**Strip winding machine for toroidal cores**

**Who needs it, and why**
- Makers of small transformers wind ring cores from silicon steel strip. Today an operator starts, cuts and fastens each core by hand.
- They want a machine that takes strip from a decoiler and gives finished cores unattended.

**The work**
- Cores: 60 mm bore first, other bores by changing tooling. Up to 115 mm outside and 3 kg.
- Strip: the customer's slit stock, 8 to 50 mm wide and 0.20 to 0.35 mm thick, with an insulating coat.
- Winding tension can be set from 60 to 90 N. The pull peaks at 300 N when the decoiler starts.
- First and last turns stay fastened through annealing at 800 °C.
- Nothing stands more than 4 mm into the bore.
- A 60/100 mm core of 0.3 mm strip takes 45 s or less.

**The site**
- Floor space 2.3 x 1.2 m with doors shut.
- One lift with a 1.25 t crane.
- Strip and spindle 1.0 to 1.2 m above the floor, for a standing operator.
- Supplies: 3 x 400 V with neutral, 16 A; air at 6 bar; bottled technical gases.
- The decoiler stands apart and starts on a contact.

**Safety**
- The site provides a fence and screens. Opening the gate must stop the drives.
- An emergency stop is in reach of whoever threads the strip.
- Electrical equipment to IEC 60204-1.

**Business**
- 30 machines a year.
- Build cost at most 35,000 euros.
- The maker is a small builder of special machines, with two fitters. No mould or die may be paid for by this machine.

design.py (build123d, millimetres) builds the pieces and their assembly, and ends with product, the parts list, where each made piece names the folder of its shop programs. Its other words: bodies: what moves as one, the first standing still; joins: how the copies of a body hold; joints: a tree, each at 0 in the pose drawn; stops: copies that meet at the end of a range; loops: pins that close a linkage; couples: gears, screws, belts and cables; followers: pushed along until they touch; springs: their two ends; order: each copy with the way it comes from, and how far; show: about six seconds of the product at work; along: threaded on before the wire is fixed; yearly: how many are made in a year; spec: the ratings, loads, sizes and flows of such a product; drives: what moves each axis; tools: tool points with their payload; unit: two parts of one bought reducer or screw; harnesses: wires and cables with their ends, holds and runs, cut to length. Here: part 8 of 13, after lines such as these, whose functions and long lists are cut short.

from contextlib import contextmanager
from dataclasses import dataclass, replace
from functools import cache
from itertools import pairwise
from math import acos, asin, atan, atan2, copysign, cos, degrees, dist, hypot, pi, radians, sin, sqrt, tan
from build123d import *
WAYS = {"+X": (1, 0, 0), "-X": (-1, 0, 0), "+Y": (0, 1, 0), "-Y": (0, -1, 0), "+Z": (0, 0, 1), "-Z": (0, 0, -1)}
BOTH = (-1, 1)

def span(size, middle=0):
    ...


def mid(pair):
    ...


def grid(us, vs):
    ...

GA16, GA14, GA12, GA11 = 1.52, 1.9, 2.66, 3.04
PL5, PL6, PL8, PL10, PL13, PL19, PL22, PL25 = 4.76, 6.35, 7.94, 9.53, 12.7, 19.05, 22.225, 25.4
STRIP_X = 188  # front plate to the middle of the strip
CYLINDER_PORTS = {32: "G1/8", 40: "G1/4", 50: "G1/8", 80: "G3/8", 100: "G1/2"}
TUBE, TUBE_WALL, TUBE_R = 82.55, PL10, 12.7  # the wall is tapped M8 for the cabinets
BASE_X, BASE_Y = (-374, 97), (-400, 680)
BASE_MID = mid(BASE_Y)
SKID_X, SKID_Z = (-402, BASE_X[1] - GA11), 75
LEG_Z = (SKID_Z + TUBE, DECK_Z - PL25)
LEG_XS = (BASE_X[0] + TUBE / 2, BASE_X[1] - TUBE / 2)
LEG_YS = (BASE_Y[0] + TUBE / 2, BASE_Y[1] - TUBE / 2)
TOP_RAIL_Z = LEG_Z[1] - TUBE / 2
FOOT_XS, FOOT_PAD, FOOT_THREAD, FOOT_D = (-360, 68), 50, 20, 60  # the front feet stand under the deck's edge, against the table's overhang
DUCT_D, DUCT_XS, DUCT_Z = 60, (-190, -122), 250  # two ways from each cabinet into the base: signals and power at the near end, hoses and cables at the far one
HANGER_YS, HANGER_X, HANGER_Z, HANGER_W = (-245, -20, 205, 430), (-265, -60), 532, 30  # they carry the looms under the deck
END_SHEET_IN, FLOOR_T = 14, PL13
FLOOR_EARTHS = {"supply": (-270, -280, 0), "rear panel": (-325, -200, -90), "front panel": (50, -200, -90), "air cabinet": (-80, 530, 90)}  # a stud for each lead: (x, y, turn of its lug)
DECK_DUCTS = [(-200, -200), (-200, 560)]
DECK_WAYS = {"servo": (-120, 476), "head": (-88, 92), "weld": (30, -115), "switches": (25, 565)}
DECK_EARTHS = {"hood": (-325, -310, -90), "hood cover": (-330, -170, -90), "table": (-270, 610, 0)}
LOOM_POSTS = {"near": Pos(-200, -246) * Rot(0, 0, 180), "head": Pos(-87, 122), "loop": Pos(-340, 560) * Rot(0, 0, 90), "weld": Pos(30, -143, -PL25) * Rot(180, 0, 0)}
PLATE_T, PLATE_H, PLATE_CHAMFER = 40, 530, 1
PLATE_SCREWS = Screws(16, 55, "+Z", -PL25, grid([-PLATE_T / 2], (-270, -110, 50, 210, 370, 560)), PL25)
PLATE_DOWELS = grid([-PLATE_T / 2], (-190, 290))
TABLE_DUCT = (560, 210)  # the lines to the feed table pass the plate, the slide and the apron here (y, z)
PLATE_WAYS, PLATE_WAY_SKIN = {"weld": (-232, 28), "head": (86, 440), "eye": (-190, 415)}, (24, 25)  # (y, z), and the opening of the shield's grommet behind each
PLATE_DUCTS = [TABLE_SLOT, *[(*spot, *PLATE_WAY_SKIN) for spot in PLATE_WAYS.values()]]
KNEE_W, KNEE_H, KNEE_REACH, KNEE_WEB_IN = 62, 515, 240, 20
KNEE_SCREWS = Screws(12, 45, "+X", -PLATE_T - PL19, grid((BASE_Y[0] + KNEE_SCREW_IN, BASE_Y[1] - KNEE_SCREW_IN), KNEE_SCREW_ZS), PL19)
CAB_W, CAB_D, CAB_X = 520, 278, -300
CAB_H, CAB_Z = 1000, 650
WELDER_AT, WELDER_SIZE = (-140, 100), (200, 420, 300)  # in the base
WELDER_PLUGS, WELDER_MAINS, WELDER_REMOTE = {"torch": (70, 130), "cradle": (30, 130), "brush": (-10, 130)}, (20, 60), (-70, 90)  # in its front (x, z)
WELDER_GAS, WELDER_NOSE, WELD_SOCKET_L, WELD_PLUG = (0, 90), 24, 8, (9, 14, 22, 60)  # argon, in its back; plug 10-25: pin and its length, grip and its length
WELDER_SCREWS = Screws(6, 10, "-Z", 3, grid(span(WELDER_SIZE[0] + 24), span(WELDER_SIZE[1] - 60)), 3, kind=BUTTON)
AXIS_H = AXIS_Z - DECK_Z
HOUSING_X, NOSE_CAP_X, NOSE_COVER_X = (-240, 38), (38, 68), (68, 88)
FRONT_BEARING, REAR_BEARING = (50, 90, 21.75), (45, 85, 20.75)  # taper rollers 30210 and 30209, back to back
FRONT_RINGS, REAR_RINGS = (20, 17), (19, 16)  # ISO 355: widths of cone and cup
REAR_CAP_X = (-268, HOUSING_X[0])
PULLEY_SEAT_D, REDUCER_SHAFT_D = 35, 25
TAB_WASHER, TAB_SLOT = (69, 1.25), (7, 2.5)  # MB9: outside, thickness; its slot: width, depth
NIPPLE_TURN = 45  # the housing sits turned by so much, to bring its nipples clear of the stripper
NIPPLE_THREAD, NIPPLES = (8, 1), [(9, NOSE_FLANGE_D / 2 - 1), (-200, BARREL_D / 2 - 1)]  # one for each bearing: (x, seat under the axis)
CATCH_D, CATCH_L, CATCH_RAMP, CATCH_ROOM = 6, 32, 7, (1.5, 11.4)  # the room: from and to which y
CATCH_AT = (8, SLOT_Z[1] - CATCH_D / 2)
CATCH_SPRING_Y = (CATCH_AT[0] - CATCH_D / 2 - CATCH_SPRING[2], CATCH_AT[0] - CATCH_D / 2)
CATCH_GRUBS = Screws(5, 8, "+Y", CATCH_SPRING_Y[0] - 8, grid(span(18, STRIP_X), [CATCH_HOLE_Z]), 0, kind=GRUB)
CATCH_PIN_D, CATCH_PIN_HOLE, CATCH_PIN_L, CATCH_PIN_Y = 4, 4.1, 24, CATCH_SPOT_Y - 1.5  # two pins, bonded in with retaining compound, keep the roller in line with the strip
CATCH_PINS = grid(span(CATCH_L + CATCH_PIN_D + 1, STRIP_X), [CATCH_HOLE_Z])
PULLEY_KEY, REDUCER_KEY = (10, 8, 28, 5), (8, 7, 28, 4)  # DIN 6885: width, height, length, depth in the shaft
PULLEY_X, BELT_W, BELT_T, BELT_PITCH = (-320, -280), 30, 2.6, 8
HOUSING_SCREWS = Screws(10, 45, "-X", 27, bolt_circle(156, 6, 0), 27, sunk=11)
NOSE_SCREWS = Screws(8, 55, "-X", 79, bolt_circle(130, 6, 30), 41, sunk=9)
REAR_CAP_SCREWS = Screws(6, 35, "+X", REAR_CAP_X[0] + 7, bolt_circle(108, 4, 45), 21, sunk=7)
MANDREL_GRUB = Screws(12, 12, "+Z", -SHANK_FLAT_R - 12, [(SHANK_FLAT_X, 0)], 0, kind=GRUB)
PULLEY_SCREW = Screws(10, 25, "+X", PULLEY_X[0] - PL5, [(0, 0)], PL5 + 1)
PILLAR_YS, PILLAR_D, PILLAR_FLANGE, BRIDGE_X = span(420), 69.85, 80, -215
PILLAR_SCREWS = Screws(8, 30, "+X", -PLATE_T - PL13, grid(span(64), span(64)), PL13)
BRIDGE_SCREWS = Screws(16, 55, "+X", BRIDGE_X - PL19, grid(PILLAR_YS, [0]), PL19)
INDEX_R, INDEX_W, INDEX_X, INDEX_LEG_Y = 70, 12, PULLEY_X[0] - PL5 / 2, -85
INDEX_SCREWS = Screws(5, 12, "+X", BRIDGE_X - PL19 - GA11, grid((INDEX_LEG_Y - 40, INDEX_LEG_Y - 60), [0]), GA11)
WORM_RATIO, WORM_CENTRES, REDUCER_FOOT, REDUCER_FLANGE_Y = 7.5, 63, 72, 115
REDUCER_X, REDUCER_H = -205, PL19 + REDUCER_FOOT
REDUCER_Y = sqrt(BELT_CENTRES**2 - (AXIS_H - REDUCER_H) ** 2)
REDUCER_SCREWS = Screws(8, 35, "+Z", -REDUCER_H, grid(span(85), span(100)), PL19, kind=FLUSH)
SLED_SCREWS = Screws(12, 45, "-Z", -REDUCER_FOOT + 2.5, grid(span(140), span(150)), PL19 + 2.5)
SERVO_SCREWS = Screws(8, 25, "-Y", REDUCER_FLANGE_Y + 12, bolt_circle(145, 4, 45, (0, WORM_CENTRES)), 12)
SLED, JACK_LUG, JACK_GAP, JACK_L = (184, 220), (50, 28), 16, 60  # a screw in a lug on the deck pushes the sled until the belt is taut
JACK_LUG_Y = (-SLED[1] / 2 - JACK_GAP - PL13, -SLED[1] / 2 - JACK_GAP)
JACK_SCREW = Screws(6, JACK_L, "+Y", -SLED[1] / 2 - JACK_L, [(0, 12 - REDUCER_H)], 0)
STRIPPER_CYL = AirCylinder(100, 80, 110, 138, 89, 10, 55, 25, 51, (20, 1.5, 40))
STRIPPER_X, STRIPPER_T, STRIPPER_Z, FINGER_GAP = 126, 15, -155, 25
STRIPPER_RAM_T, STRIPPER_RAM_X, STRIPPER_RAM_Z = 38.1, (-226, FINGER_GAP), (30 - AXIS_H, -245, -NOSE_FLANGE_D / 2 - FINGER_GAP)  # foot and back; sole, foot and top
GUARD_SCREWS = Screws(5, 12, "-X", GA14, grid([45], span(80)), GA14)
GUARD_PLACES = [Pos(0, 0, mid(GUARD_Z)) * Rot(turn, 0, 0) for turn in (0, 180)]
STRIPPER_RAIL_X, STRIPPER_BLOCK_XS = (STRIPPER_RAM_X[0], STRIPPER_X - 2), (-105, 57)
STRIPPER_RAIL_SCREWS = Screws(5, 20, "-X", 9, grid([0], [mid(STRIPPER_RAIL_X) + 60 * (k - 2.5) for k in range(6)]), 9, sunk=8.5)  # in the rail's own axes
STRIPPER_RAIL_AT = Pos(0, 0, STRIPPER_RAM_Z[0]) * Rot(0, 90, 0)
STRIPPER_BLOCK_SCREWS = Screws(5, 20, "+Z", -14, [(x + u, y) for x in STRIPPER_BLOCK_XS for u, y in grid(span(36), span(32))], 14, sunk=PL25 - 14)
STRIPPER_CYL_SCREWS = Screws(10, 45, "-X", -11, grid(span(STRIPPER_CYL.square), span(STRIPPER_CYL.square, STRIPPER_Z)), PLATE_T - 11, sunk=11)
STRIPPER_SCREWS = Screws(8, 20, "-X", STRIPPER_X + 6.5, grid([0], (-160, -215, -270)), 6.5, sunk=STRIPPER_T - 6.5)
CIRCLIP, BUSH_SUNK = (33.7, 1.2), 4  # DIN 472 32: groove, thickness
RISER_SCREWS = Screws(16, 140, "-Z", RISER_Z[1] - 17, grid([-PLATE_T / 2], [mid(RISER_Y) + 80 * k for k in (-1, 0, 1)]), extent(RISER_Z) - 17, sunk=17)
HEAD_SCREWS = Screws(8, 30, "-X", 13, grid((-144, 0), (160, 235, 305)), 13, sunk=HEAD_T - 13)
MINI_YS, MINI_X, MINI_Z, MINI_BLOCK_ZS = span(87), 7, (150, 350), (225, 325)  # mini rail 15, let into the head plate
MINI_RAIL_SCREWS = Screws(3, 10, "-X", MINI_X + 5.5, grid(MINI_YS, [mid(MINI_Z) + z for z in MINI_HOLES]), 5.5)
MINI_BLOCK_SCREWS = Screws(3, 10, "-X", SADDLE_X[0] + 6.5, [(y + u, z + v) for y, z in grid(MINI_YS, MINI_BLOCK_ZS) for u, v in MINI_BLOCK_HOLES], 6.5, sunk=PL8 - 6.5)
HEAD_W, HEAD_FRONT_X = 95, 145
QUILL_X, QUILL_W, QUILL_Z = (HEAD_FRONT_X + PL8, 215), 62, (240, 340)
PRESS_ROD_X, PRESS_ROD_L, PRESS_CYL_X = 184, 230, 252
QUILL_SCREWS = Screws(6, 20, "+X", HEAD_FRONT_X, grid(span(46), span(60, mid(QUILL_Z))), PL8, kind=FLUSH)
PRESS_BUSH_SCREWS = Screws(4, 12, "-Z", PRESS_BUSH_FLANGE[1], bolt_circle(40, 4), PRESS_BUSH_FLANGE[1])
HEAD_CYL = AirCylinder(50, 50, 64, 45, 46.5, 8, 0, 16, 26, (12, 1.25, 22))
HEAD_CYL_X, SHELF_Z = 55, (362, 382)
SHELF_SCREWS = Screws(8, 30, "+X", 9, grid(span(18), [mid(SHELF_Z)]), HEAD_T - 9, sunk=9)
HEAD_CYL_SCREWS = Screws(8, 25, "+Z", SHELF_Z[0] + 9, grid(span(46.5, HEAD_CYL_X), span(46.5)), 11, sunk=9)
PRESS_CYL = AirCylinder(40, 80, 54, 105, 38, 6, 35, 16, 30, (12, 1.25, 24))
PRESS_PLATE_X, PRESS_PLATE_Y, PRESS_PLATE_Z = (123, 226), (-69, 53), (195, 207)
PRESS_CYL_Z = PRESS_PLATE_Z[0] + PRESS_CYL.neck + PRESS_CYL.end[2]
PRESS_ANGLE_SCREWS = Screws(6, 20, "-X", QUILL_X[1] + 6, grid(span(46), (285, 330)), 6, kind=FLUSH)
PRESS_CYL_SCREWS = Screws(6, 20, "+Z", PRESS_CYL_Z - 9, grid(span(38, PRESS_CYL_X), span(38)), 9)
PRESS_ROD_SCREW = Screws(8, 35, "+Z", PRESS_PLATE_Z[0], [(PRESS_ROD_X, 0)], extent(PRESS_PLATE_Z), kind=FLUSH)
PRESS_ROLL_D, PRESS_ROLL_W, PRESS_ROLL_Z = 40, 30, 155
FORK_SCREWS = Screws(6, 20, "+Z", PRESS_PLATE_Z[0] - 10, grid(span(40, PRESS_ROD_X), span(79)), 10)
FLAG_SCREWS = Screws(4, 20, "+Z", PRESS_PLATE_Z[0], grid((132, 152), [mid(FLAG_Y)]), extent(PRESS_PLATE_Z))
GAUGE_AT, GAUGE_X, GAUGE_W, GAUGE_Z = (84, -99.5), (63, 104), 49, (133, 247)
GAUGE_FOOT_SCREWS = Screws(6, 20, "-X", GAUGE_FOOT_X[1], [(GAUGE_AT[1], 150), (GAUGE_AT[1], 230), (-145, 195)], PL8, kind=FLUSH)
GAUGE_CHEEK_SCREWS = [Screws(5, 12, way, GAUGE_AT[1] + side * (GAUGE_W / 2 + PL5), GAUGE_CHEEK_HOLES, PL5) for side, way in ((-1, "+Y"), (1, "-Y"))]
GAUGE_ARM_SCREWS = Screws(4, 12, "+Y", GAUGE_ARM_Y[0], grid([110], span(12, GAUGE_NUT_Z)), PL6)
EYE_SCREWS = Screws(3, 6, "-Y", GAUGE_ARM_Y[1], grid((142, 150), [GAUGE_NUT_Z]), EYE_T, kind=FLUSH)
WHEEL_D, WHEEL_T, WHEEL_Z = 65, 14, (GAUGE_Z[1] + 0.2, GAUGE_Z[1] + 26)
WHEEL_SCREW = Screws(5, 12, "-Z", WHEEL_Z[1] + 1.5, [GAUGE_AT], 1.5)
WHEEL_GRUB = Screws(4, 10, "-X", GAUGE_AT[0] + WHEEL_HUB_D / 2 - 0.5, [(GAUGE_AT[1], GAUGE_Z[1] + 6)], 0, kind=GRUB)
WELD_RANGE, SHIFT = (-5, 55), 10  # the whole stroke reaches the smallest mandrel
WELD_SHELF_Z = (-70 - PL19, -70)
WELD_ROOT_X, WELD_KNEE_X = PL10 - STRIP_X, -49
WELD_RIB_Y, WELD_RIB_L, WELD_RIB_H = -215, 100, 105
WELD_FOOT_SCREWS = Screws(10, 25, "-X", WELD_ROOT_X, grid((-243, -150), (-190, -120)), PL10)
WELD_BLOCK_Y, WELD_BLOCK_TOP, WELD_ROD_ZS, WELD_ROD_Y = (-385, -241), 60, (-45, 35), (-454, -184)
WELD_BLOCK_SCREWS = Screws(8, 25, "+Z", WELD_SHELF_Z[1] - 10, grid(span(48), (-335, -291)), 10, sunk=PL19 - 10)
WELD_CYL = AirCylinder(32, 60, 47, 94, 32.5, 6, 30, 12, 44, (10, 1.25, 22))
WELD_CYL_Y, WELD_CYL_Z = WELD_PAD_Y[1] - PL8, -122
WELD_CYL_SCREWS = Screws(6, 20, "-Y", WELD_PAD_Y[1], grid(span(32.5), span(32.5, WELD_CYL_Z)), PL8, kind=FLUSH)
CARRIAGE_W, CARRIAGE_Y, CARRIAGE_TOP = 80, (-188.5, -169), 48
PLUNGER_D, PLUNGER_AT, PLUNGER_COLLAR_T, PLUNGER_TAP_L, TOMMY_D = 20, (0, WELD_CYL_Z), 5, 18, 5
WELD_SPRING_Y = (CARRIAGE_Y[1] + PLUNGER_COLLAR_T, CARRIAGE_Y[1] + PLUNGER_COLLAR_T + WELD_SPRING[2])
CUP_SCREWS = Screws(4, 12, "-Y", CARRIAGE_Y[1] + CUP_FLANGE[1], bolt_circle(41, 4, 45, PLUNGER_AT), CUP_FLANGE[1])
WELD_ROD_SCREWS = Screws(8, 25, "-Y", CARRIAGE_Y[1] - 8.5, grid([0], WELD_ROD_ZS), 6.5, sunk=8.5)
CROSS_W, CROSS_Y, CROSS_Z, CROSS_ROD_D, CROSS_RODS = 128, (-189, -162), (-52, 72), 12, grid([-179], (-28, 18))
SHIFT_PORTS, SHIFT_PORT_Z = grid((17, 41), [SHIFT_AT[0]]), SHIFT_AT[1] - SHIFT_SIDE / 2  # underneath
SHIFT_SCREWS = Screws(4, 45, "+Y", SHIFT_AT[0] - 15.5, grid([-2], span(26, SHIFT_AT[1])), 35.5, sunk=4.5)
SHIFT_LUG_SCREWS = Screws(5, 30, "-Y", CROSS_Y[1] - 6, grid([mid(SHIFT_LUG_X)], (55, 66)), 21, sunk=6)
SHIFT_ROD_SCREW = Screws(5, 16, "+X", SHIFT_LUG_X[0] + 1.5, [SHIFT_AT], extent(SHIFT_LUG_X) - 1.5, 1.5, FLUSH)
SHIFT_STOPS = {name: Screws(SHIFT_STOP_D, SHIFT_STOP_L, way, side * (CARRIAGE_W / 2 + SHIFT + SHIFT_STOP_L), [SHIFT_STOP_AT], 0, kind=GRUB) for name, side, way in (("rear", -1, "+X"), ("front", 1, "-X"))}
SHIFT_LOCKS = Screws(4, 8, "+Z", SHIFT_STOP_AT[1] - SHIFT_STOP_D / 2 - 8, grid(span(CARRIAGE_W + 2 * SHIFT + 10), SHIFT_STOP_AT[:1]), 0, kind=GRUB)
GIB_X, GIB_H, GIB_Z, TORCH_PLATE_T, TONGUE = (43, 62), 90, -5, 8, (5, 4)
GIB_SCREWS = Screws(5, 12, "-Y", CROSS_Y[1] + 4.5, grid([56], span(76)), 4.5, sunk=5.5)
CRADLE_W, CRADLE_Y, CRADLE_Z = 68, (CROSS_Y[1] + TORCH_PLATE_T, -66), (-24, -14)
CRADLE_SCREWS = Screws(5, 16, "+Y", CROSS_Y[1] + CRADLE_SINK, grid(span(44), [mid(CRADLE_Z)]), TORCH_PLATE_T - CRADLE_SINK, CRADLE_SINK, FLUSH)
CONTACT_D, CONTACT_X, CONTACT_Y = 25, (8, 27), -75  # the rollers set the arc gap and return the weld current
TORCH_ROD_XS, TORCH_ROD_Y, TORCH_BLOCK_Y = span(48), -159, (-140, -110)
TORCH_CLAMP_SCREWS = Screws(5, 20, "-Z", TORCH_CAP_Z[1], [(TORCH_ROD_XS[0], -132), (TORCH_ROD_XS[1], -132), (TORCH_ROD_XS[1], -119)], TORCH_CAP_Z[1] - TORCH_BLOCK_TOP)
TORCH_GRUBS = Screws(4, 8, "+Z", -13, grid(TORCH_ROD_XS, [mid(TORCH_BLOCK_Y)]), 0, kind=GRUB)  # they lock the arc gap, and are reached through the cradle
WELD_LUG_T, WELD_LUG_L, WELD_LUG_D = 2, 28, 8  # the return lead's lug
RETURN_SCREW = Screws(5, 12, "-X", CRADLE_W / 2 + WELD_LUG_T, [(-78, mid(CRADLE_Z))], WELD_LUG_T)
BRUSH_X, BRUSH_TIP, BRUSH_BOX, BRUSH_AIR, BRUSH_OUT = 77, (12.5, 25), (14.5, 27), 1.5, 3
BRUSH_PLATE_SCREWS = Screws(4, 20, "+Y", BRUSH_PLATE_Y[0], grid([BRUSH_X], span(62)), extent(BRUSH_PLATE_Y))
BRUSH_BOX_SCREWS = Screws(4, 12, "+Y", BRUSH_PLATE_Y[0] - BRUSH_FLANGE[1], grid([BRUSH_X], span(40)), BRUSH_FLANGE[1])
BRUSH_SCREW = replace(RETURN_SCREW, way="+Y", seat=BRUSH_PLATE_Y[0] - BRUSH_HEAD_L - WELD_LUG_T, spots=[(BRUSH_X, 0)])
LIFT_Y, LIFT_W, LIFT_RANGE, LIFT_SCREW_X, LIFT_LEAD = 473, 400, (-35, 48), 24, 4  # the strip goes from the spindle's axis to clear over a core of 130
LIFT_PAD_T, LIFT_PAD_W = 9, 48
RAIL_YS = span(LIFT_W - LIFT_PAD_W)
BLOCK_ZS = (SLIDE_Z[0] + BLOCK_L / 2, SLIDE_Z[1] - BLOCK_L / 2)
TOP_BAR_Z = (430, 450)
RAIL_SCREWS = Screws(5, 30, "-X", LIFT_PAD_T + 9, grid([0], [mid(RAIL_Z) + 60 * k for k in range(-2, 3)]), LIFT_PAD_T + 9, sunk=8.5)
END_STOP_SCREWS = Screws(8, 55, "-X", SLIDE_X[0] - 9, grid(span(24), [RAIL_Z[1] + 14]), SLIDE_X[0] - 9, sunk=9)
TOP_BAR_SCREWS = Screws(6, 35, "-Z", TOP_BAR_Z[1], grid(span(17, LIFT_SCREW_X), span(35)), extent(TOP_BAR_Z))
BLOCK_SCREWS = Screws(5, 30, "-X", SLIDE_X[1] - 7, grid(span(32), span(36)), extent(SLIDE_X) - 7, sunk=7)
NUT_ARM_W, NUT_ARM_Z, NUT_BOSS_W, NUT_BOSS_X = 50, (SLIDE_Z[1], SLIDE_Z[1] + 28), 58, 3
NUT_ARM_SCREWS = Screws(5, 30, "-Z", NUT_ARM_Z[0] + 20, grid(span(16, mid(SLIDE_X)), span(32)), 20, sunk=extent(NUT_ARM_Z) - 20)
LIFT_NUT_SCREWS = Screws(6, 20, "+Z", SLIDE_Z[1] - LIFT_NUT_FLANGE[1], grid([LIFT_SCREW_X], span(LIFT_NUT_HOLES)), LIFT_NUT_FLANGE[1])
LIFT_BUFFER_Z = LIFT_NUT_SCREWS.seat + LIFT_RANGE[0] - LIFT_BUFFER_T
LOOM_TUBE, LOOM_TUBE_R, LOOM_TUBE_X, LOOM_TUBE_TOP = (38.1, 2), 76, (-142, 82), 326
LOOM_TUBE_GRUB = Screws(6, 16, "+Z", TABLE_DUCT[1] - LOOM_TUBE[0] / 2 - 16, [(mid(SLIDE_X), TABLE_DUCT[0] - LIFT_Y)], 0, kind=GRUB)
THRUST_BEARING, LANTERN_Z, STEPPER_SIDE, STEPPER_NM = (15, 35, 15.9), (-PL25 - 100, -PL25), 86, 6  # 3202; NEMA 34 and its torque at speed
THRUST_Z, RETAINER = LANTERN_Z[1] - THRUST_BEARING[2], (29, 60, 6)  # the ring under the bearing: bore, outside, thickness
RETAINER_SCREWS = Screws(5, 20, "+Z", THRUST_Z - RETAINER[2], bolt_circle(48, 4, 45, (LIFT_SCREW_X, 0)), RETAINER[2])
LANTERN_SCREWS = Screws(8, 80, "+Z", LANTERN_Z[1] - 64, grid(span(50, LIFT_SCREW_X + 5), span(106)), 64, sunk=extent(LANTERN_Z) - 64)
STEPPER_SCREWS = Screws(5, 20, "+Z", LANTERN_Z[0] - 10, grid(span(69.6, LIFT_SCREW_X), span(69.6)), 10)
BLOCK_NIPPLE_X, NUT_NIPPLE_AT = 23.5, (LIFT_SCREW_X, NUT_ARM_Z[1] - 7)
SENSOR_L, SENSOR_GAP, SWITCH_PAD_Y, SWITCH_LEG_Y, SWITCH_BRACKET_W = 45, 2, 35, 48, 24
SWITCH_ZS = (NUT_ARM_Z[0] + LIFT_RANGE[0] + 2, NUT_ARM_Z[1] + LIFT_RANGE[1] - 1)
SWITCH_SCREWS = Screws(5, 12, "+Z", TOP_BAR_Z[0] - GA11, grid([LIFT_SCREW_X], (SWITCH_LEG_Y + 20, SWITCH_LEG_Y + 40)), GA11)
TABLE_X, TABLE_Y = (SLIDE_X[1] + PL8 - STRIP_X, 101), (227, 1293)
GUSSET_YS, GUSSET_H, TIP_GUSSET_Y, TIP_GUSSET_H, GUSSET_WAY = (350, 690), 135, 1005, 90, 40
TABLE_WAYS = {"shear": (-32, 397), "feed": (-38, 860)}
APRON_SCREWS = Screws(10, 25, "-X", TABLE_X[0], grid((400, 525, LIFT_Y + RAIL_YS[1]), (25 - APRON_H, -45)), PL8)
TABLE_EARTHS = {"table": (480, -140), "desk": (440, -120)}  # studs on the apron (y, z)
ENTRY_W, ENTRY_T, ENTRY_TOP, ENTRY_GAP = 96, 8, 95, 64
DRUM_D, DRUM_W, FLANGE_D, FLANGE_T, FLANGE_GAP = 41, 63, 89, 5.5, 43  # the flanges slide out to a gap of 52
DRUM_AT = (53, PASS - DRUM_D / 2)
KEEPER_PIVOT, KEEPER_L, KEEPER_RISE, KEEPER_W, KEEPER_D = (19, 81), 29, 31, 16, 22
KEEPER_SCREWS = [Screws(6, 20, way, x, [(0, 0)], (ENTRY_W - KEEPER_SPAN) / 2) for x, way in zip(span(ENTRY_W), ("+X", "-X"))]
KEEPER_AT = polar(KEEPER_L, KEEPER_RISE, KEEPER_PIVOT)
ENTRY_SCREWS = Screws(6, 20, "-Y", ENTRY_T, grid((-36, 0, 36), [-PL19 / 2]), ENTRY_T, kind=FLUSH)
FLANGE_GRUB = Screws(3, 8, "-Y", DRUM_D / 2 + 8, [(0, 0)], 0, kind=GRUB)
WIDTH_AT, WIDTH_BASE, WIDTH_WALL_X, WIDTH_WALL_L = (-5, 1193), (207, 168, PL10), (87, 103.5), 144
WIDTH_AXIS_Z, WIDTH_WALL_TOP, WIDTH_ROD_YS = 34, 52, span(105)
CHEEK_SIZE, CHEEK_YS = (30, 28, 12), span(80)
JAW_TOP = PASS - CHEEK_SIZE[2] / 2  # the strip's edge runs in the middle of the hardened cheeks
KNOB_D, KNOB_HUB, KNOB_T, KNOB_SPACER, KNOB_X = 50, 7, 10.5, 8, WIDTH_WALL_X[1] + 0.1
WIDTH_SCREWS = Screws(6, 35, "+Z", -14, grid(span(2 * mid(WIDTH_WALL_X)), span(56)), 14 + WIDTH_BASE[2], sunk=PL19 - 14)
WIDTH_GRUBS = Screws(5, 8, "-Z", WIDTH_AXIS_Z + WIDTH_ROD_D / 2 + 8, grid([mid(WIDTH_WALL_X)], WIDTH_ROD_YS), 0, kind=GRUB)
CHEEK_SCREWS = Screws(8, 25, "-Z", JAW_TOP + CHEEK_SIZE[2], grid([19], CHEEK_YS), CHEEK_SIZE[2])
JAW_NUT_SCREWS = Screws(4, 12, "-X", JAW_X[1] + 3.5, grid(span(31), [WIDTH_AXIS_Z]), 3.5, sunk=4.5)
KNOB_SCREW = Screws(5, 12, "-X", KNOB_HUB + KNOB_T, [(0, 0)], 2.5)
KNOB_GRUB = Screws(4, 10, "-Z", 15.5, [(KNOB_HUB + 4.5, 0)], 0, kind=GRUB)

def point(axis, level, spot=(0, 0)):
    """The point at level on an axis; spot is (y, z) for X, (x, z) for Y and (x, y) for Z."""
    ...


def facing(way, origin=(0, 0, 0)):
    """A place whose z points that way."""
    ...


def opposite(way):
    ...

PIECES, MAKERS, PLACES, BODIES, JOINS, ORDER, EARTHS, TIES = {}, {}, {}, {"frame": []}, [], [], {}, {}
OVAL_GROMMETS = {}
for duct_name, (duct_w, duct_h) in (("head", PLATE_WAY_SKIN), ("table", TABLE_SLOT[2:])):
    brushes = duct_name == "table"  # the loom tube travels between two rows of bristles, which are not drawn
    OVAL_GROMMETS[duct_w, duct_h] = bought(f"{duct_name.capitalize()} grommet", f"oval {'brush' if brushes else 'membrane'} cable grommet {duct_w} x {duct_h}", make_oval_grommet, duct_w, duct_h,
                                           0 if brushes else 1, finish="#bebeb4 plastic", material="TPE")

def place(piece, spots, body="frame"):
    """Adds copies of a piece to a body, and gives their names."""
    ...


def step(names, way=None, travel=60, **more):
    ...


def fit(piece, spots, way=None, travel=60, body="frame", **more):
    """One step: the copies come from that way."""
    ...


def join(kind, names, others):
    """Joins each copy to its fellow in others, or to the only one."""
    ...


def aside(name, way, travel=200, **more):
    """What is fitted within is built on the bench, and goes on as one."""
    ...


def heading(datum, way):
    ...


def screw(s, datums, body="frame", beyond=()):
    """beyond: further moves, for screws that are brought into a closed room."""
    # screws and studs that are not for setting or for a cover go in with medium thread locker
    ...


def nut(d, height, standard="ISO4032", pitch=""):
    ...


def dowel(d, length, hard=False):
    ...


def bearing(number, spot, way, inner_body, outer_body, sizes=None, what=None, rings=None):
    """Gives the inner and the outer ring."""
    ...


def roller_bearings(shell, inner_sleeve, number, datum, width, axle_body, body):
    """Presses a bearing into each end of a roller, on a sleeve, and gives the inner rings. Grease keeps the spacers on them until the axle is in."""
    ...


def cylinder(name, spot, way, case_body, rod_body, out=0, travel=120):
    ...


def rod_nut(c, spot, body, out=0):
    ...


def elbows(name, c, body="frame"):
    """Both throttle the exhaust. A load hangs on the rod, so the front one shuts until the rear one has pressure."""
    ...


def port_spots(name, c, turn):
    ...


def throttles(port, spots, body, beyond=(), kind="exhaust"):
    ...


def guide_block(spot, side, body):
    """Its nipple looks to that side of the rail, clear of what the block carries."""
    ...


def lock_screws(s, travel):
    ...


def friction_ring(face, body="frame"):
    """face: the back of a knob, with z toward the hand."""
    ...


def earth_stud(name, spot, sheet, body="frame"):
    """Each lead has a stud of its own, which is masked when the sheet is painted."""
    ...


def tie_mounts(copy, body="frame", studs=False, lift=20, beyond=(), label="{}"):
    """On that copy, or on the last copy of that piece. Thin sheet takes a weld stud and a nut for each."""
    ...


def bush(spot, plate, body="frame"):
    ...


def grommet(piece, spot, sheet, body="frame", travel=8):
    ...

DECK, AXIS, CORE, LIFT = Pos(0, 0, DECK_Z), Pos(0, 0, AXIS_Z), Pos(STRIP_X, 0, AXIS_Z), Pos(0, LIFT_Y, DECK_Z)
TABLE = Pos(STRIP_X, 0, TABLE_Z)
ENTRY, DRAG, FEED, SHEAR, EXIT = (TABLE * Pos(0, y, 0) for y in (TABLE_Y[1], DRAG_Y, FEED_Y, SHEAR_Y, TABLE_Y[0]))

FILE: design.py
WIDTH = TABLE * Pos(*WIDTH_AT)
LAYSHAFT = DECK * Pos(0, REDUCER_Y, REDUCER_H)
WORM_BOX = LAYSHAFT * Pos(REDUCER_X, 0, 0)
CABINETS = {"air": Pos(CAB_X, BASE_Y[1], CAB_Z), "electric": Pos(CAB_X, BASE_Y[0], CAB_Z) * Rot(180, 0, 0)}
HALF_TURN = Rot(0, 0, 180)
SENSOR_NUT = nut(12, 6, "ISO4035", 1)

def build_base():
    low = SKID_Z + TUBE / 2
    skids = fit("Skid", [Pos(mid(SKID_X), y, low) for y in LEG_YS])
    rails = fit("Long rail", [Pos(x, BASE_MID, low) for x in LEG_XS], "+Z", 100)
    for skid in skids:
        join("weld", rails, [skid])
    for x, way in ((SKID_X[0] - GA11, "-X"), (SKID_X[1], "+X")):
        join("weld", fit("Skid cap", [Pos(x, y, low) for y in LEG_YS], way), skids)
    feet = grid(FOOT_XS, LEG_YS)
    join("weld", fit("Foot pad", [Pos(x, y, SKID_Z) for x, y in feet], "-Z", 30), skids * 2)
    floor = fit("Base floor", Pos(mid(BASE_X), BASE_MID, LEG_Z[0]), "+Z")
    join("weld", rails + skids, floor)
    for name, (x, y, turn) in FLOOR_EARTHS.items():
        earth_stud(f"frame for {name}", Pos(x, y, LEG_Z[0] + FLOOR_T) * Rot(0, 0, turn), floor)
    rear = [fit(name, Pos(LEG_XS[0], y, mid(LEG_Z)), "+Z")[0] for name, y in zip(("Near rear leg", "Far rear leg"), LEG_YS)]
    front = fit("Front leg", [Pos(LEG_XS[1], y, mid(LEG_Z)) for y in LEG_YS], "+Z")
    join("weld", rear + front, skids * 2)
    sheets = fit("End sheet", [Pos(mid(BASE_X), y - side * END_SHEET_IN, LEG_Z[0]) for y, side in zip(BASE_Y, BOTH)], "+Z", 600)
    cross = fit("Cross rail", [Pos(mid(BASE_X), y, TOP_RAIL_Z) * Rot(turn, 0, 0) for y, turn in zip(LEG_YS, (180, 0))], "+Z", 100)
    for legs in (rear, front):
        join("weld", cross + sheets, legs * 2)
    top = fit("Long rail", Pos(LEG_XS[0], BASE_MID, TOP_RAIL_Z), "+Z", 100)
    join("weld", rear, top)
    deck = fit("Deck", DECK, "+Z")
    join("weld", rear + front + cross + top, deck)
    hangers = join("weld", fit("Loom hanger", [Pos(0, y, 0) for y in HANGER_YS], path=[(0, 0, -20), (500, 0, 0)]), deck)
    posts = [join("weld", fit("Loom post", DECK * spot, heading(spot, "+Z")), deck)[0] for spot in LOOM_POSTS.values()]
    for name, (x, y, turn) in DECK_EARTHS.items():
        earth_stud(f"frame for {name}", DECK * Pos(x, y, 0) * Rot(0, 0, turn), deck)
    join("weld", fit("Jack lug", WORM_BOX, "+Z"), deck)
    knee_x = -PLATE_T - PL19
    flanges = fit("Knee flange", [DECK * Pos(knee_x + PL19 / 2, y, 0) * Rot(0, 0, turn) for y, turn in zip(BASE_Y, (0, 180))], "+Z")
    webs = fit("Knee web", [DECK * Pos(knee_x, y - side * KNEE_WEB_IN, 0) for y, side in zip(BASE_Y, BOTH)], "-X")
    join("weld", flanges + webs, deck)
    join("weld", webs, flanges)
    shield = fit("Front shield", DECK * Pos(knee_x, 0, 0), "+X")
    join("weld", flanges, shield)
    for y, z, w, h in PLATE_DUCTS:
        join("snap", fit(OVAL_GROMMETS[w, h], DECK * Pos(knee_x, y, z), "-X", 20), shield)
    for x, y in DECK_DUCTS:
        grommet("Deck grommet", DECK * Pos(x, y, -PL25), deck, travel=40)
    for sheet, y, side in zip(sheets, BASE_Y, BOTH):
        for x in DUCT_XS:
            grommet("Wall grommet", facing("+Y" if side > 0 else "-Y", (x, y - side * (END_SHEET_IN + GA14 / 2), DUCT_Z)), [sheet], travel=30)
        tie_mounts(sheet, studs=True, lift=100, beyond=[(500, 0, 0)])
    for spot in DECK_WAYS.values():
        bush(DECK * Pos(spot), deck)
    for k, hanger in enumerate(hangers, 1):
        tie_mounts(hanger, lift=40, beyond=[(500, 0, 0)], label=f"{{}} {k}")
    for name, post in zip(LOOM_POSTS, posts):
        tie_mounts(post, beyond=[(500, 0, 0) if name == "weld" else (0, 0, 600)], label=f"{name} post {{}}")
    for k, (x, y) in enumerate(feet):
        with aside(f"foot {k + 1}", "-Z", 60):
            fit("Levelling foot", Pos(x, y, 0))
            fit(nut(FOOT_THREAD, 18), Pos(x, y, SKID_Z - PL19 - 18), "+Z", 80)
    join("press", fit(dowel(10, 50, hard=True), [DECK * Pos(x, y, -25) for x, y in PLATE_DOWELS], "+Z"), deck)
    plate = fit("Front plate", DECK, "+Z", 560)
    screw(PLATE_SCREWS, DECK)
    screw(KNEE_SCREWS, DECK)
    for spot in PLATE_WAYS.values():
        bush(DECK * facing("+X", (0, *spot)), plate)
    tie_mounts("Deck")
    tie_mounts("Front plate")
    welder = Pos(*WELDER_AT, LEG_Z[0] + FLOOR_T)
    fit("Weld supply", welder, "+X", 400)
    screw(WELDER_SCREWS, welder, beyond=[(0, 0, WELDER_SIZE[2] + 20), (500, 0, 0)])
    for spot in WELDER_PLUGS.values():
        socket = welder * facing("-Y", point("Y", -WELDER_SIZE[1] / 2 - WELD_SOCKET_L, spot))
        fit("Weld plug", socket, turn={"at": tuple(socket.position), "axis": WAYS["-Y"], "angle": 90}, path=[(0, -25, 0), (0, 0, 40), (400, 0, 0)])


def build_stripper():
    way, spot = AXIS * STRIPPER_RAIL_AT, AXIS * facing("+X", (-PLATE_T, 0, STRIPPER_Z)) * HALF_TURN
    for k, x in enumerate(STRIPPER_BLOCK_XS, 1):
        with aside(f"stripper block {k}", "+Z", 30):
            guide_block(way * Pos(0, 0, x) * Rot(180, 0, 0), -1, "frame")
    screw(STRIPPER_BLOCK_SCREWS, DECK)
    cylinder("Stripper", spot, "-X", "frame", "stripper")
    screw(STRIPPER_CYL_SCREWS, AXIS)
    for port, along in zip(port_spots("Stripper", STRIPPER_CYL, -135), (-30, 100)):
        throttles(CYLINDER_PORTS[STRIPPER_CYL.bore], [port], "frame", [(along, 0, 0), (0, 0, 450)], "two-way")
    rod_nut(STRIPPER_CYL, spot, "stripper", out=PLATE_T + STRIPPER_RAM_X[1] - STRIPPER_CYL.neck - STRIPPER_CYL.end[0] / 2)
    with aside("stripper ram", "+X", 360):  # the piston rod is turned into it by its flats
        fit("Stripper ram", AXIS, body="stripper")
        fit("Stripper rail", way, "-Z", 20, "stripper")
        screw(STRIPPER_RAIL_SCREWS, way, "stripper")
    guards = [AXIS * spot for spot in GUARD_PLACES]
    fit("Stripper guard", guards, "+X", 130)
    screw(GUARD_SCREWS, guards)
    fit("Stripper ring", AXIS, "+X", 100, "stripper ring")
    fit("Stripper plate", AXIS, "-Z", 60, "stripper")
    screw(STRIPPER_SCREWS, AXIS, "stripper")


def build_spindle():
    with aside("spindle unit", "+X", 340):
        housing = fit("Spindle housing", AXIS * Rot(NIPPLE_TURN, 0, 0))
        front = bearing("30210", AXIS * facing("-X", (HOUSING_X[1], 0, 0)), "+X", "spindle", "frame", FRONT_BEARING, "taper roller bearing 30210", FRONT_RINGS)
        spindle = fit("Spindle", AXIS, "+X", 380, "spindle")
        fit("Bearing spacer", AXIS, "-X", 350, "spindle")
        rear = bearing("30209", AXIS * facing("+X", (HOUSING_X[0], 0, 0)), "-X", "spindle", "frame", REAR_BEARING, "taper roller bearing 30209", REAR_RINGS)
        join("press", front[0] + rear[0], spindle)
        join("press", front[1] + rear[1], housing)  # cups that stand still are tapped into H7 seats
        fit("Tab washer", AXIS * facing("+X", (HOUSING_X[0] - TAB_WASHER[1], 0, 0)), "-X", 90, "spindle")
        fit("Spindle nut", AXIS * facing("-X", (HOUSING_X[0] - TAB_WASHER[1], 0, 0)), "-X", 90, "spindle")
    screw(HOUSING_SCREWS, AXIS)
    for x, r in NIPPLES:
        spot = PLACES["Spindle housing"][0] * facing("-Z", (x, 0, -r))
        fit("Grease nipple", spot, path=[[30 * v for v in heading(spot, "+Z")], (300 if x > 0 else -300, 0, 0)])
    cap = fit("Nose cap", AXIS, "+X", 180)
    join("press", fit("Front seal", AXIS * facing("-X", (NOSE_CAP_X[1], 0, 0)), "+X", 150), cap)
    fit("Nose cover", AXIS, "+X", 150)
    screw(NOSE_SCREWS, AXIS)
    fit("Brush insulator", AXIS, "-Y", 20)
    screw(BRUSH_PLATE_SCREWS, AXIS)
    fit("Return brush", AXIS, "-Y", 80)
    screw(BRUSH_BOX_SCREWS, AXIS)
    fit("Weld lug", AXIS * facing("-Y", (BRUSH_X, BRUSH_SCREW.seat + WELD_LUG_T, 0)) * Rot(0, 0, -90), "-Y", 10)
    screw(BRUSH_SCREW, AXIS)
    for k, y in enumerate(PILLAR_YS):
        with aside(f"pillar {k + 1}", "-X", 60):
            flange = fit("Pillar flange", AXIS * Pos(0, y, 0))
            join("weld", fit("Pillar", AXIS * Pos(0, y, 0), "-X"), flange)
        screw(PILLAR_SCREWS, AXIS * Pos(0, y, 0))
    fit("Tail bridge", AXIS, "-X", 110)
    screw(BRIDGE_SCREWS, AXIS)
    cap = fit("Rear cap", AXIS, "-X", 90)
    join("press", fit("Rear seal", AXIS * facing("+X", (REAR_CAP_X[0], 0, 0)), "-X", 70), cap)
    screw(REAR_CAP_SCREWS, AXIS)

    with aside("mandrel", "+X", 100):
        mandrel = fit("Mandrel", AXIS, body="spindle")
        fit(dowel(CATCH_D, CATCH_L, hard=True), AXIS * facing("+X", (STRIP_X - CATCH_L / 2, *CATCH_AT)), "+X", 50, "strip catch")
        join("glue", fit(dowel(CATCH_PIN_D, CATCH_PIN_L), [AXIS * facing("+Y", point("Y", CATCH_PIN_Y, spot)) for spot in CATCH_PINS], "-Y", 40, "spindle"), mandrel)
        fit("Catch spring", [AXIS * facing("+Y", point("Y", CATCH_SPRING_Y[0], spot)) for spot in CATCH_GRUBS.spots], "-Y", 40, "spindle")
        screw(CATCH_GRUBS, AXIS, "spindle")
    screw(MANDREL_GRUB, AXIS, "spindle")

    with aside("spindle drive", "-X", 320):
        step(place("Reducer case", WORM_BOX) + place("Reducer worm", WORM_BOX, "servo rotor") + place("Reducer output", LAYSHAFT, "layshaft"))
        fit("Reducer sled", WORM_BOX, "-Z")
        screw(REDUCER_SCREWS, WORM_BOX)
        motor = WORM_BOX * facing("-Y", (0, REDUCER_FLANGE_Y, WORM_CENTRES))
        step(place("Servo case", motor * HALF_TURN) + place("Servo shaft", motor, "servo rotor"), "+Y", 70)
        screw(SERVO_SCREWS, WORM_BOX)
    fit("Washer M12", [WORM_BOX * Pos(x, y, -REDUCER_FOOT) for x, y in SLED_SCREWS.spots], "+Z", 10)
    screw(SLED_SCREWS, WORM_BOX)
    with aside("belt jack", "-Y", PL13 + JACK_GAP + 2):
        fit("Rest screw", WORM_BOX * facing("-Y", point("Y", JACK_SCREW.seat, JACK_SCREW.spots[0])))
        fit(nut(JACK_SCREW.d, 5.2), WORM_BOX * facing("-Y", point("Y", JACK_LUG_Y[0], JACK_SCREW.spots[0])), "+Y", JACK_SCREW.length)
    build_stripper()
    for datum, body, name, key, seat_z in ((AXIS, "spindle", "Spindle", "Pulley", PULLEY_SEAT_D / 2 - PULLEY_KEY[3]), (LAYSHAFT, "layshaft", "Reducer", "Reducer", REDUCER_SHAFT_D / 2 - REDUCER_KEY[3])):
        fit(f"{key} key", datum * Pos(mid(PULLEY_X), 0, seat_z), "+Z", 10, body)
        fit(f"{name} pulley", datum, "-X", 50, body)
        fit("Index washer" if body == "spindle" else "End washer", datum * Pos(PULLEY_SCREW.seat, 0, 0), "-X", 10, body)
        screw(PULLEY_SCREW, datum, body)
    # the belt is endless: with the sled slack it is hooked round the small pulley and slid on to the large one
    fit("Belt", AXIS * Pos(mid(PULLEY_X), 0, 0) * Rot(degrees(atan2(REDUCER_H - AXIS_H, REDUCER_Y)), 0, 0), in_place="wound")
    with aside("index sensor", "-X", 30):
        fit("Index bracket", AXIS)
        fit("Proximity switch", AXIS * facing("+Y", (INDEX_X, -INDEX_R - SENSOR_GAP, 0)), "+Y", 50)
        for way, y in (("+Y", INDEX_LEG_Y), ("-Y", INDEX_LEG_Y - GA11)):
            fit(SENSOR_NUT, AXIS * facing(way, (INDEX_X, y, 0)), way, 30)
    screw(INDEX_SCREWS, AXIS)


def build_head():
    fit("Riser", AXIS, "+Z")
    screw(RISER_SCREWS, AXIS)
    fit("Head plate", AXIS, "+X")
    screw(HEAD_SCREWS, AXIS)
    for y in MINI_YS:
        step(place("Head rail", AXIS * Pos(MINI_X, y, mid(MINI_Z))), "+X", 30)
    screw(MINI_RAIL_SCREWS, AXIS)
    for z in reversed(MINI_BLOCK_ZS):
        fit("Head block", [AXIS * Pos(MINI_X, y, z) for y in MINI_YS], body="head", path=[(0, 0, MINI_Z[0] - 22 - z), (240, 0, 0)])
    with aside("gauge bracket", "+X", 60):
        foot = fit("Gauge foot", AXIS)
        join("weld", fit("Gauge cheek", [AXIS * Pos(0, y, 0) for y in span(GAUGE_W + PL5, GAUGE_AT[1])], "+X"), foot)
    screw(GAUGE_FOOT_SCREWS, AXIS)
    with aside("gauge", "+Z", 150):
        fit("Gauge column", AXIS)
        fit("Gauge nut", AXIS, "+X", 40, "gauge arm")
        fit("Gauge screw", AXIS, "-Z", 150, "gauge wheel")
        friction_ring(AXIS * Pos(*GAUGE_AT, WHEEL_Z[0]))
        fit("Gauge wheel", AXIS, "+Z", 40, "gauge wheel")
        screw(WHEEL_GRUB, AXIS, "gauge wheel")
        fit("Wheel washer", AXIS * Pos(*GAUGE_AT, WHEEL_Z[1]), "+Z", 10, "gauge wheel")
        screw(WHEEL_SCREW, AXIS, "gauge wheel")
        fit("Gauge arm", AXIS, "-Y", 30, "gauge arm")
        screw(GAUGE_ARM_SCREWS, AXIS, "gauge arm")
        fit("Diameter eye", AXIS, "+Y", 10, "gauge arm")
        screw(EYE_SCREWS, AXIS, "gauge arm")
    for screws in GAUGE_CHEEK_SCREWS:
        screw(screws, AXIS)
    with aside("head slide", None, path=[(5, 0, 0), (0, 5, 0), (160, 0, 0)]):
        saddle = fit("Head saddle", AXIS, body="head")
        join("weld", fit("Head lug", AXIS, "+X", body="head"), saddle)
        cheeks = join("weld", fit("Head cheek", [AXIS * Pos(0, y, 0) for y in span(HEAD_W - PL8)], "+X", body="head"), saddle)
        join("weld", cheeks, fit("Head front", AXIS, "+X", body="head"))
    screw(MINI_BLOCK_SCREWS, AXIS, "head")
    with aside("head cylinder", "+Z", 80):
        spot = AXIS * facing("-Z", (HEAD_CYL_X, 0, SHELF_Z[1]))
        fit("Head shelf", AXIS)
        cylinder("Head", spot, "+Z", "frame", "head")
        screw(HEAD_CYL_SCREWS, AXIS)
        elbows("Head", HEAD_CYL)
        rod_nut(HEAD_CYL, spot, "head")
    screw(SHELF_SCREWS, AXIS)
    tie_mounts("Head plate")
    tie_mounts("Head cheek", "head")
    with aside("presser guide", "+X", 60):
        fit("Presser guide", AXIS, body="head")
        for way, z in zip(("-Z", "+Z"), QUILL_Z):
            spot = AXIS * facing(way, (PRESS_ROD_X, 0, z))
            fit("Presser bush", spot, way, 50, "head")
            screw(PRESS_BUSH_SCREWS, spot, "head")
        fit("Presser angle", AXIS, "+X", body="head")
        screw(PRESS_ANGLE_SCREWS, AXIS, "head")
        spot = AXIS * facing("-Z", (PRESS_CYL_X, 0, PRESS_CYL_Z)) * Rot(0, 0, -90)
        cylinder("Presser", spot, "+Z", "head", "presser", travel=160)
        screw(PRESS_CYL_SCREWS, AXIS, "head")
        elbows("Presser", PRESS_CYL, "head")
        rod_nut(PRESS_CYL, spot, "presser", out=PRESS_CYL_Z - PRESS_PLATE_Z[1] - PRESS_CYL.neck - PRESS_CYL.end[0] / 2)
        with aside("presser", "-Z", 250):
            fit("Presser plate", AXIS, body="presser")
            fit("Presser rod", AXIS * Pos(PRESS_ROD_X, 0, PRESS_PLATE_Z[1]), "+Z", body="presser")
            screw(PRESS_ROD_SCREW, AXIS, "presser")
            fit("Presser flag", AXIS, "+Z", body="presser")
            screw(FLAG_SCREWS, AXIS, "presser")
            with aside("presser fork", "-Z", 60):
                fork, spot = fit("Presser fork", AXIS, body="presser"), CORE * Pos(0, 0, PRESS_ROLL_Z)
                with aside("presser roller", "-Z", 50):
                    rings = roller_bearings(fit("Presser roller", spot, body="presser roller"), "Presser sleeve", "6000", spot, PRESS_ROLL_W, "presser", "presser roller")
                join("press", fork + rings, fit(dowel(10, 50, hard=True), spot * facing("+X", (-25, 0, 0)), "+X", 60, "presser"))
            screw(FORK_SCREWS, AXIS, "presser")
    screw(QUILL_SCREWS, AXIS, "head")

def build_weld_head():
    with aside("weld head", "+X", 150):
        foot = fit("Weld foot", CORE)
        bracket = join("weld", fit("Weld bracket", CORE, "+X"), foot)
        rib = fit("Weld rib", CORE * Pos(WELD_ROOT_X, WELD_RIB_Y, WELD_SHELF_Z[0]), "-Z", 140)
        join("weld", foot + bracket, rib)
        join("weld", fit("Weld hanger", CORE, "-Z"), bracket)
        fit("Weld guide", CORE, "+Z")
        screw(WELD_BLOCK_SCREWS, CORE)
        fit("Bush spacer", [CORE * facing("+Y", (0, mid(WELD_BLOCK_Y), z)) for z in WELD_ROD_ZS], "-Y", 110)
        for y, way in zip(WELD_BLOCK_Y, ("-Y", "+Y")):
            seats = [CORE * facing(opposite(way), (0, y, z)) * Pos(0, 0, BUSH_SUNK) for z in WELD_ROD_ZS]
            fit("Linear bush", seats, way, 50)
            fit("Bush circlip", [seat * Pos(0, 0, -CIRCLIP[1]) for seat in seats], way, 10)
        spot = CORE * facing("+Y", (0, WELD_CYL_Y, WELD_CYL_Z)) * Rot(0, 0, 90)
        cylinder("Approach", spot, "-Y", "frame", "approach rod", out=-WELD_RANGE[0])
        screw(WELD_CYL_SCREWS, CORE)
        throttles(CYLINDER_PORTS[WELD_CYL.bore], port_spots("Approach", WELD_CYL, 90), "frame")
        rod_nut(WELD_CYL, spot, "approach rod", out=CARRIAGE_Y[0] - WELD_CYL_Y - WELD_CYL.neck - WELD_CYL.end[0] / 2)
        with aside("weld carriage", "+Y", 240):
            fit("Weld carriage", CORE, body="weld carriage")
            step(place("Shift cylinder", CORE, "weld carriage") + place("Shift piston", CORE, "torch"), "-Y")
            screw(SHIFT_SCREWS, CORE, "weld carriage")
            throttles("M5", [CORE * facing("-Z", (x, y, SHIFT_PORT_Z)) * Rot(0, 0, 30) for x, y in SHIFT_PORTS], "weld carriage")
            fit("Guide rod", [CORE * facing("-Y", (0, WELD_ROD_Y[1], z)) for z in WELD_ROD_ZS], "-Y", 60, "weld carriage")
            screw(WELD_ROD_SCREWS, CORE, "weld carriage")
            tie_mounts("Weld carriage", "weld carriage")
        fit("Weld plunger", CORE, "+Y", 30, "approach rod")
        fit("Weld spring", CORE * facing("+Y", point("Y", WELD_SPRING_Y[0], PLUNGER_AT)), "+Y", 50, "weld carriage")
        fit("Spring cup", CORE, "+Y", 110, "weld carriage")
        screw(CUP_SCREWS, CORE, "weld carriage")
        slide = fit("Cross slide", CORE, "+Y", 40, "torch")
        join("press", fit("Cross rod", [CORE * Pos(0, y, z) for y, z in CROSS_RODS], "+X", 140, "torch"), slide)
        fit("Shift lug", CORE, "-X", 40, "torch")
        screw(SHIFT_LUG_SCREWS, CORE, "torch")
        screw(SHIFT_ROD_SCREW, CORE, "torch")
        for name, stop in SHIFT_STOPS.items():
            screw(stop, CORE, f"{name} shift stop")
        lock_screws(SHIFT_LOCKS, 10)
        with aside("torch", "+Y", 30):
            cradle = fit("Torch cradle", CORE, body="torch")
            for side, turn, name in ((-1, 180, "rear contact"), (1, 0, "front contact")):
                spot = CORE * Pos(0, CONTACT_Y, 0) * Rot(0, 0, turn)
                with aside(name, None, path=[(-8 * side, 0, 0), (0, 0, 40)]):
                    fit("Contact roller", spot, body=name)
                    join("press", fit("Contact stud", spot, (-side, 0, 0), 30, "torch"), cradle)
            step(place("Return pin", CORE, "torch") + place("Return shoe", CORE, "return shoe"), "+Y", 30)
            fit("Torch block", CORE, "+Z", 40, "torch")
            join("press", fit(dowel(10, 70), [CORE * facing("+Y", (x, TORCH_ROD_Y, 0)) for x in TORCH_ROD_XS], "-Y", 80, "torch"), cradle)
            lock_screws(TORCH_GRUBS, 22)
            fit("Torch plate", CORE, "-Y", 20, "torch")
            screw(CRADLE_SCREWS, CORE, "torch")
            fit("Weld lug", CORE * facing("+X", point("X", CRADLE_W / 2, RETURN_SCREW.spots[0])) * Rot(0, 0, -90), "+X", 10, "torch")
            screw(RETURN_SCREW, CORE, "torch")
        gibs = [CORE * Pos(0, 0, GIB_Z) * Rot(0, turn, 0) for turn in (0, 180)]
        fit("Torch gib", gibs, "+Y", 20, "torch")
        screw(GIB_SCREWS, gibs, "torch")
        fit("Torch", CORE, "+Z", 60, "torch")
        fit("Torch cap", CORE, "+Z", 20, "torch")
        screw(TORCH_CLAMP_SCREWS, CORE, "torch")
    screw(WELD_FOOT_SCREWS, CORE, beyond=[(0, 0, -100), (400, 0, 0)])


def build_lift():
    ways, axis = [LIFT * Pos(0, y, 0) for y in RAIL_YS], LIFT * Pos(LIFT_SCREW_X, 0, 0)
    tube = join("glue", fit("Screw tube", axis, "+Z", 20), ["Deck-1"])
    join("glue", fit("Lift buffer", axis * Pos(0, 0, LIFT_BUFFER_Z), "+Z", 20), tube)
    fit("Rail pad", ways, "+X", 20)
    fit("Lift rail", [way * Pos(LIFT_PAD_T, 0, 0) for way in ways], "+X", 20)
    screw(RAIL_SCREWS, ways)
    for z, up, level in zip(BLOCK_ZS, (1, -1), ("lower", "upper")):
        for way, side, name in zip(ways, BOTH, ("near", "far")):
            with aside(f"{level} {name} lift block", "+Z", 300):
                guide_block(way * Pos(LIFT_PAD_T, 0, z) * Rot(90 - 90 * up, 0, 0), side * up, "table")
    fit("Lift slide", LIFT, "+X", 60, "table")
    screw(BLOCK_SCREWS, [LIFT * Pos(0, y, z) for y, z in grid(RAIL_YS, BLOCK_ZS)], "table")
    with aside("lift drive", "-Z", 100):
        lantern = fit("Lift lantern", LIFT)
        inner, outer = bearing("3202", axis * facing("-Z", (0, 0, LANTERN_Z[1])), "+Z", "lift screw", "frame", THRUST_BEARING, "double-row angular contact bearing 3202")
        join("press", outer, lantern)  # an H7 seat; the retainer clamps the ring
        fit("Bearing retainer", LIFT, "-Z", 90)
        screw(RETAINER_SCREWS, LIFT, beyond=[(0, 0, -80)])
    screw(LANTERN_SCREWS, LIFT)
    lead = join("press", fit("Lift screw", axis, "+Z", 300, "lift screw"), inner)  # its nut draws it home
    fit("Thrust nut", axis * facing("-Z", (0, 0, THRUST_Z)), "-Z", 90, "lift screw")
    coupling = fit("Lift coupling", axis, "-Z", 70, "lift screw")
    rotor = place("Stepper shaft", axis * Pos(0, 0, LANTERN_Z[0]), "lift screw")
    step(place("Stepper case", axis * Pos(0, 0, LANTERN_Z[0])) + rotor, "-Z", 50)
    join("clamp", coupling * 2, lead + rotor)
    screw(STEPPER_SCREWS, LIFT, beyond=[(0, 0, -130), (300, 0, 0)])
    with aside("lift nut", "+Z", 140):
        fit("Nut arm", LIFT, body="table")
        fit("Lift nut", LIFT, "-Z", 30, "table")
        screw(LIFT_NUT_SCREWS, LIFT, "table")
        fit("Grease nipple", LIFT * facing("-Y", point("Y", -NUT_BOSS_W / 2, NUT_NIPPLE_AT)), "-Y", 10, "table")
    screw(NUT_ARM_SCREWS, LIFT, "table")
    fit("Rail stop", ways, "+Z")
    screw(END_STOP_SCREWS, ways)
    with aside("top bar", "+Z", 180):
        bar = fit("Lift top bar", LIFT)
        fit("Switch bracket", LIFT, "-Z", 20)
        screw(SWITCH_SCREWS, LIFT)
        for piece, y, way, side in (("Proximity switch", SWITCH_PAD_Y + SENSOR_GAP, "-Y", "+Y"), (SENSOR_NUT, SWITCH_LEG_Y, "-Y", "-Y"), (SENSOR_NUT, SWITCH_LEG_Y + GA11, "+Y", "+Y")):
            fit(piece, [axis * facing(way, (0, y, z)) for z in SWITCH_ZS], side, 40)
    join("press", fit("Lift bush", axis * Pos(0, 0, TOP_BAR_Z[1]), "+Z", 30), bar)
    screw(TOP_BAR_SCREWS, ways)

    with aside("feed table", "+X", 60):
        top = fit("Feed table", TABLE, body="table")
        apron = join("weld", fit("Table apron", TABLE, "-X", body="table"), top)
        ribs = fit("Table gusset", [TABLE * Pos(TABLE_X[0], y, -PL19) for y in GUSSET_YS], "-Z", 260, "table")
        ribs = ribs + fit("Tip gusset", TABLE * Pos(TABLE_X[0], TIP_GUSSET_Y, -PL19), "-Z", 200, "table")
        join("weld", ribs, top)
        join("weld", ribs, apron)
        for (name, spot), turn in zip(TABLE_EARTHS.items(), (0, 180)):
            earth_stud(f"apron for {name}", TABLE * facing("+X", point("X", TABLE_X[0], spot)) * Rot(0, 0, turn), apron, "table")
        tie_mounts("Table apron", "table")
        for spot in TABLE_WAYS.values():
            bush(TABLE * Pos(spot), top, "table")
    screw(APRON_SCREWS, TABLE, "table")
    with aside("loom tube", None, path=[(-110, 0, 0), (0, 0, 48), (-370, 0, 0)]):
        tube = fit("Loom tube", DECK, body="table")
        for way, mouth in (("+X", (LOOM_TUBE_X[1], *TABLE_DUCT)), ("+Z", (LOOM_TUBE_X[0], TABLE_DUCT[0], LOOM_TUBE_TOP))):
            bush(DECK * facing(way, mouth), tube, "table")
    screw(LOOM_TUBE_GRUB, LIFT, "table", beyond=[(0, 0, -45)])
    for rib, y in zip(ribs, GUSSET_YS):
        grommet("Gusset grommet", TABLE * facing("+Y", (TABLE_X[0] + GUSSET_WAY, y - PL10 / 2, -PL19 - GUSSET_WAY)), [rib], "table", 20)


def build_entry():
    cheek_xs, drum = span(ENTRY_GAP + PL8), ENTRY * Pos(0, *DRUM_AT)
    with aside("entry bracket", "+Y", 30):
        plate = fit("Entry plate", ENTRY, body="table")
        cheeks = join("weld", fit("Entry cheek", [ENTRY * Pos(x, 0, 0) for x in cheek_xs], "+Y", body="table"), plate)
        with aside("entry drum", "+Y", 80):
            rings = roller_bearings(fit("Entry drum", drum, body="entry drum"), "Entry sleeve", "608", drum, DRUM_W, "table", "entry drum")
            for x, way in zip(span(FLANGE_GAP + FLANGE_T), ("-X", "+X")):
                fit("Entry flange", drum * Pos(x, 0, 0), way, 20, "entry drum")
                screw(FLANGE_GRUB, drum * Pos(x, 0, 0), "entry drum")
        join("press", cheeks + rings, fit(dowel(8, 80), drum * facing("+X", (-40, 0, 0)), "+X", 90, "table"))
    screw(ENTRY_SCREWS, ENTRY, "table")
    pivot, keeper = ENTRY * Pos(0, *KEEPER_PIVOT), ENTRY * Pos(0, *KEEPER_AT)
    with aside("keeper", "+Z", 50):
        fit("Keeper roller", keeper, body="keeper roller")
        pin = fit(dowel(8, 80), keeper * facing("+X", (-40, 0, 0)), "+X", 90, "keeper")
        fit("Keeper spacer", pivot, "-Y", 20, "table")
        for x, way in zip(cheek_xs, ("-X", "+X")):
            join("press", fit("Keeper arm", pivot * Pos(x, 0, 0) * Rot(KEEPER_RISE, 0, 0), way, 20, "keeper"), pin)
    for screws in KEEPER_SCREWS:
        screw(screws, pivot, "table")


def build_width_guide():
    sides = {"front": WIDTH, "rear": WIDTH * HALF_TURN}
    fit("Width base", WIDTH, "+Z", body="table")
    with aside("width guide", "+Z", 60):
        fit("Width rod", [WIDTH * Pos(0, y, WIDTH_AXIS_Z) for y in WIDTH_ROD_YS], body="table")
        for name, datum in sides.items():
            out, jaw, knob, axis = heading(datum, "+X"), f"{name} jaw", f"{name} knob", datum * Pos(0, 0, WIDTH_AXIS_Z)
            fit("Width jaw", datum, out, 110, jaw)
            fit("Width cheek", [datum * Pos(0, y, JAW_TOP) for y in CHEEK_YS], "+Z", 20, jaw)
            screw(CHEEK_SCREWS, datum, jaw)
            fit("Width nut", datum, out, 80, jaw)
            screw(JAW_NUT_SCREWS, datum, jaw)
            fit(f"{name.capitalize()} width screw", axis, out, 80, knob)
            fit("Width wall", datum, out, 60, "table")
            screw(WIDTH_GRUBS, datum, "table")
            seat = axis * Pos(KNOB_X, 0, 0)
            friction_ring(seat * facing("+X"), "table")
            if name == "rear":
                fit("Knob spacer", seat * Pos(KNOB_SPACER / 2, 0, 0), out, 30, knob)
                seat = seat * Pos(KNOB_SPACER, 0, 0)
            fit("Width knob", seat, out, 30, knob)
            screw(KNOB_SCREW, seat, knob)
            screw(KNOB_GRUB, seat, knob)
    screw(WIDTH_SCREWS, WIDTH, "table")
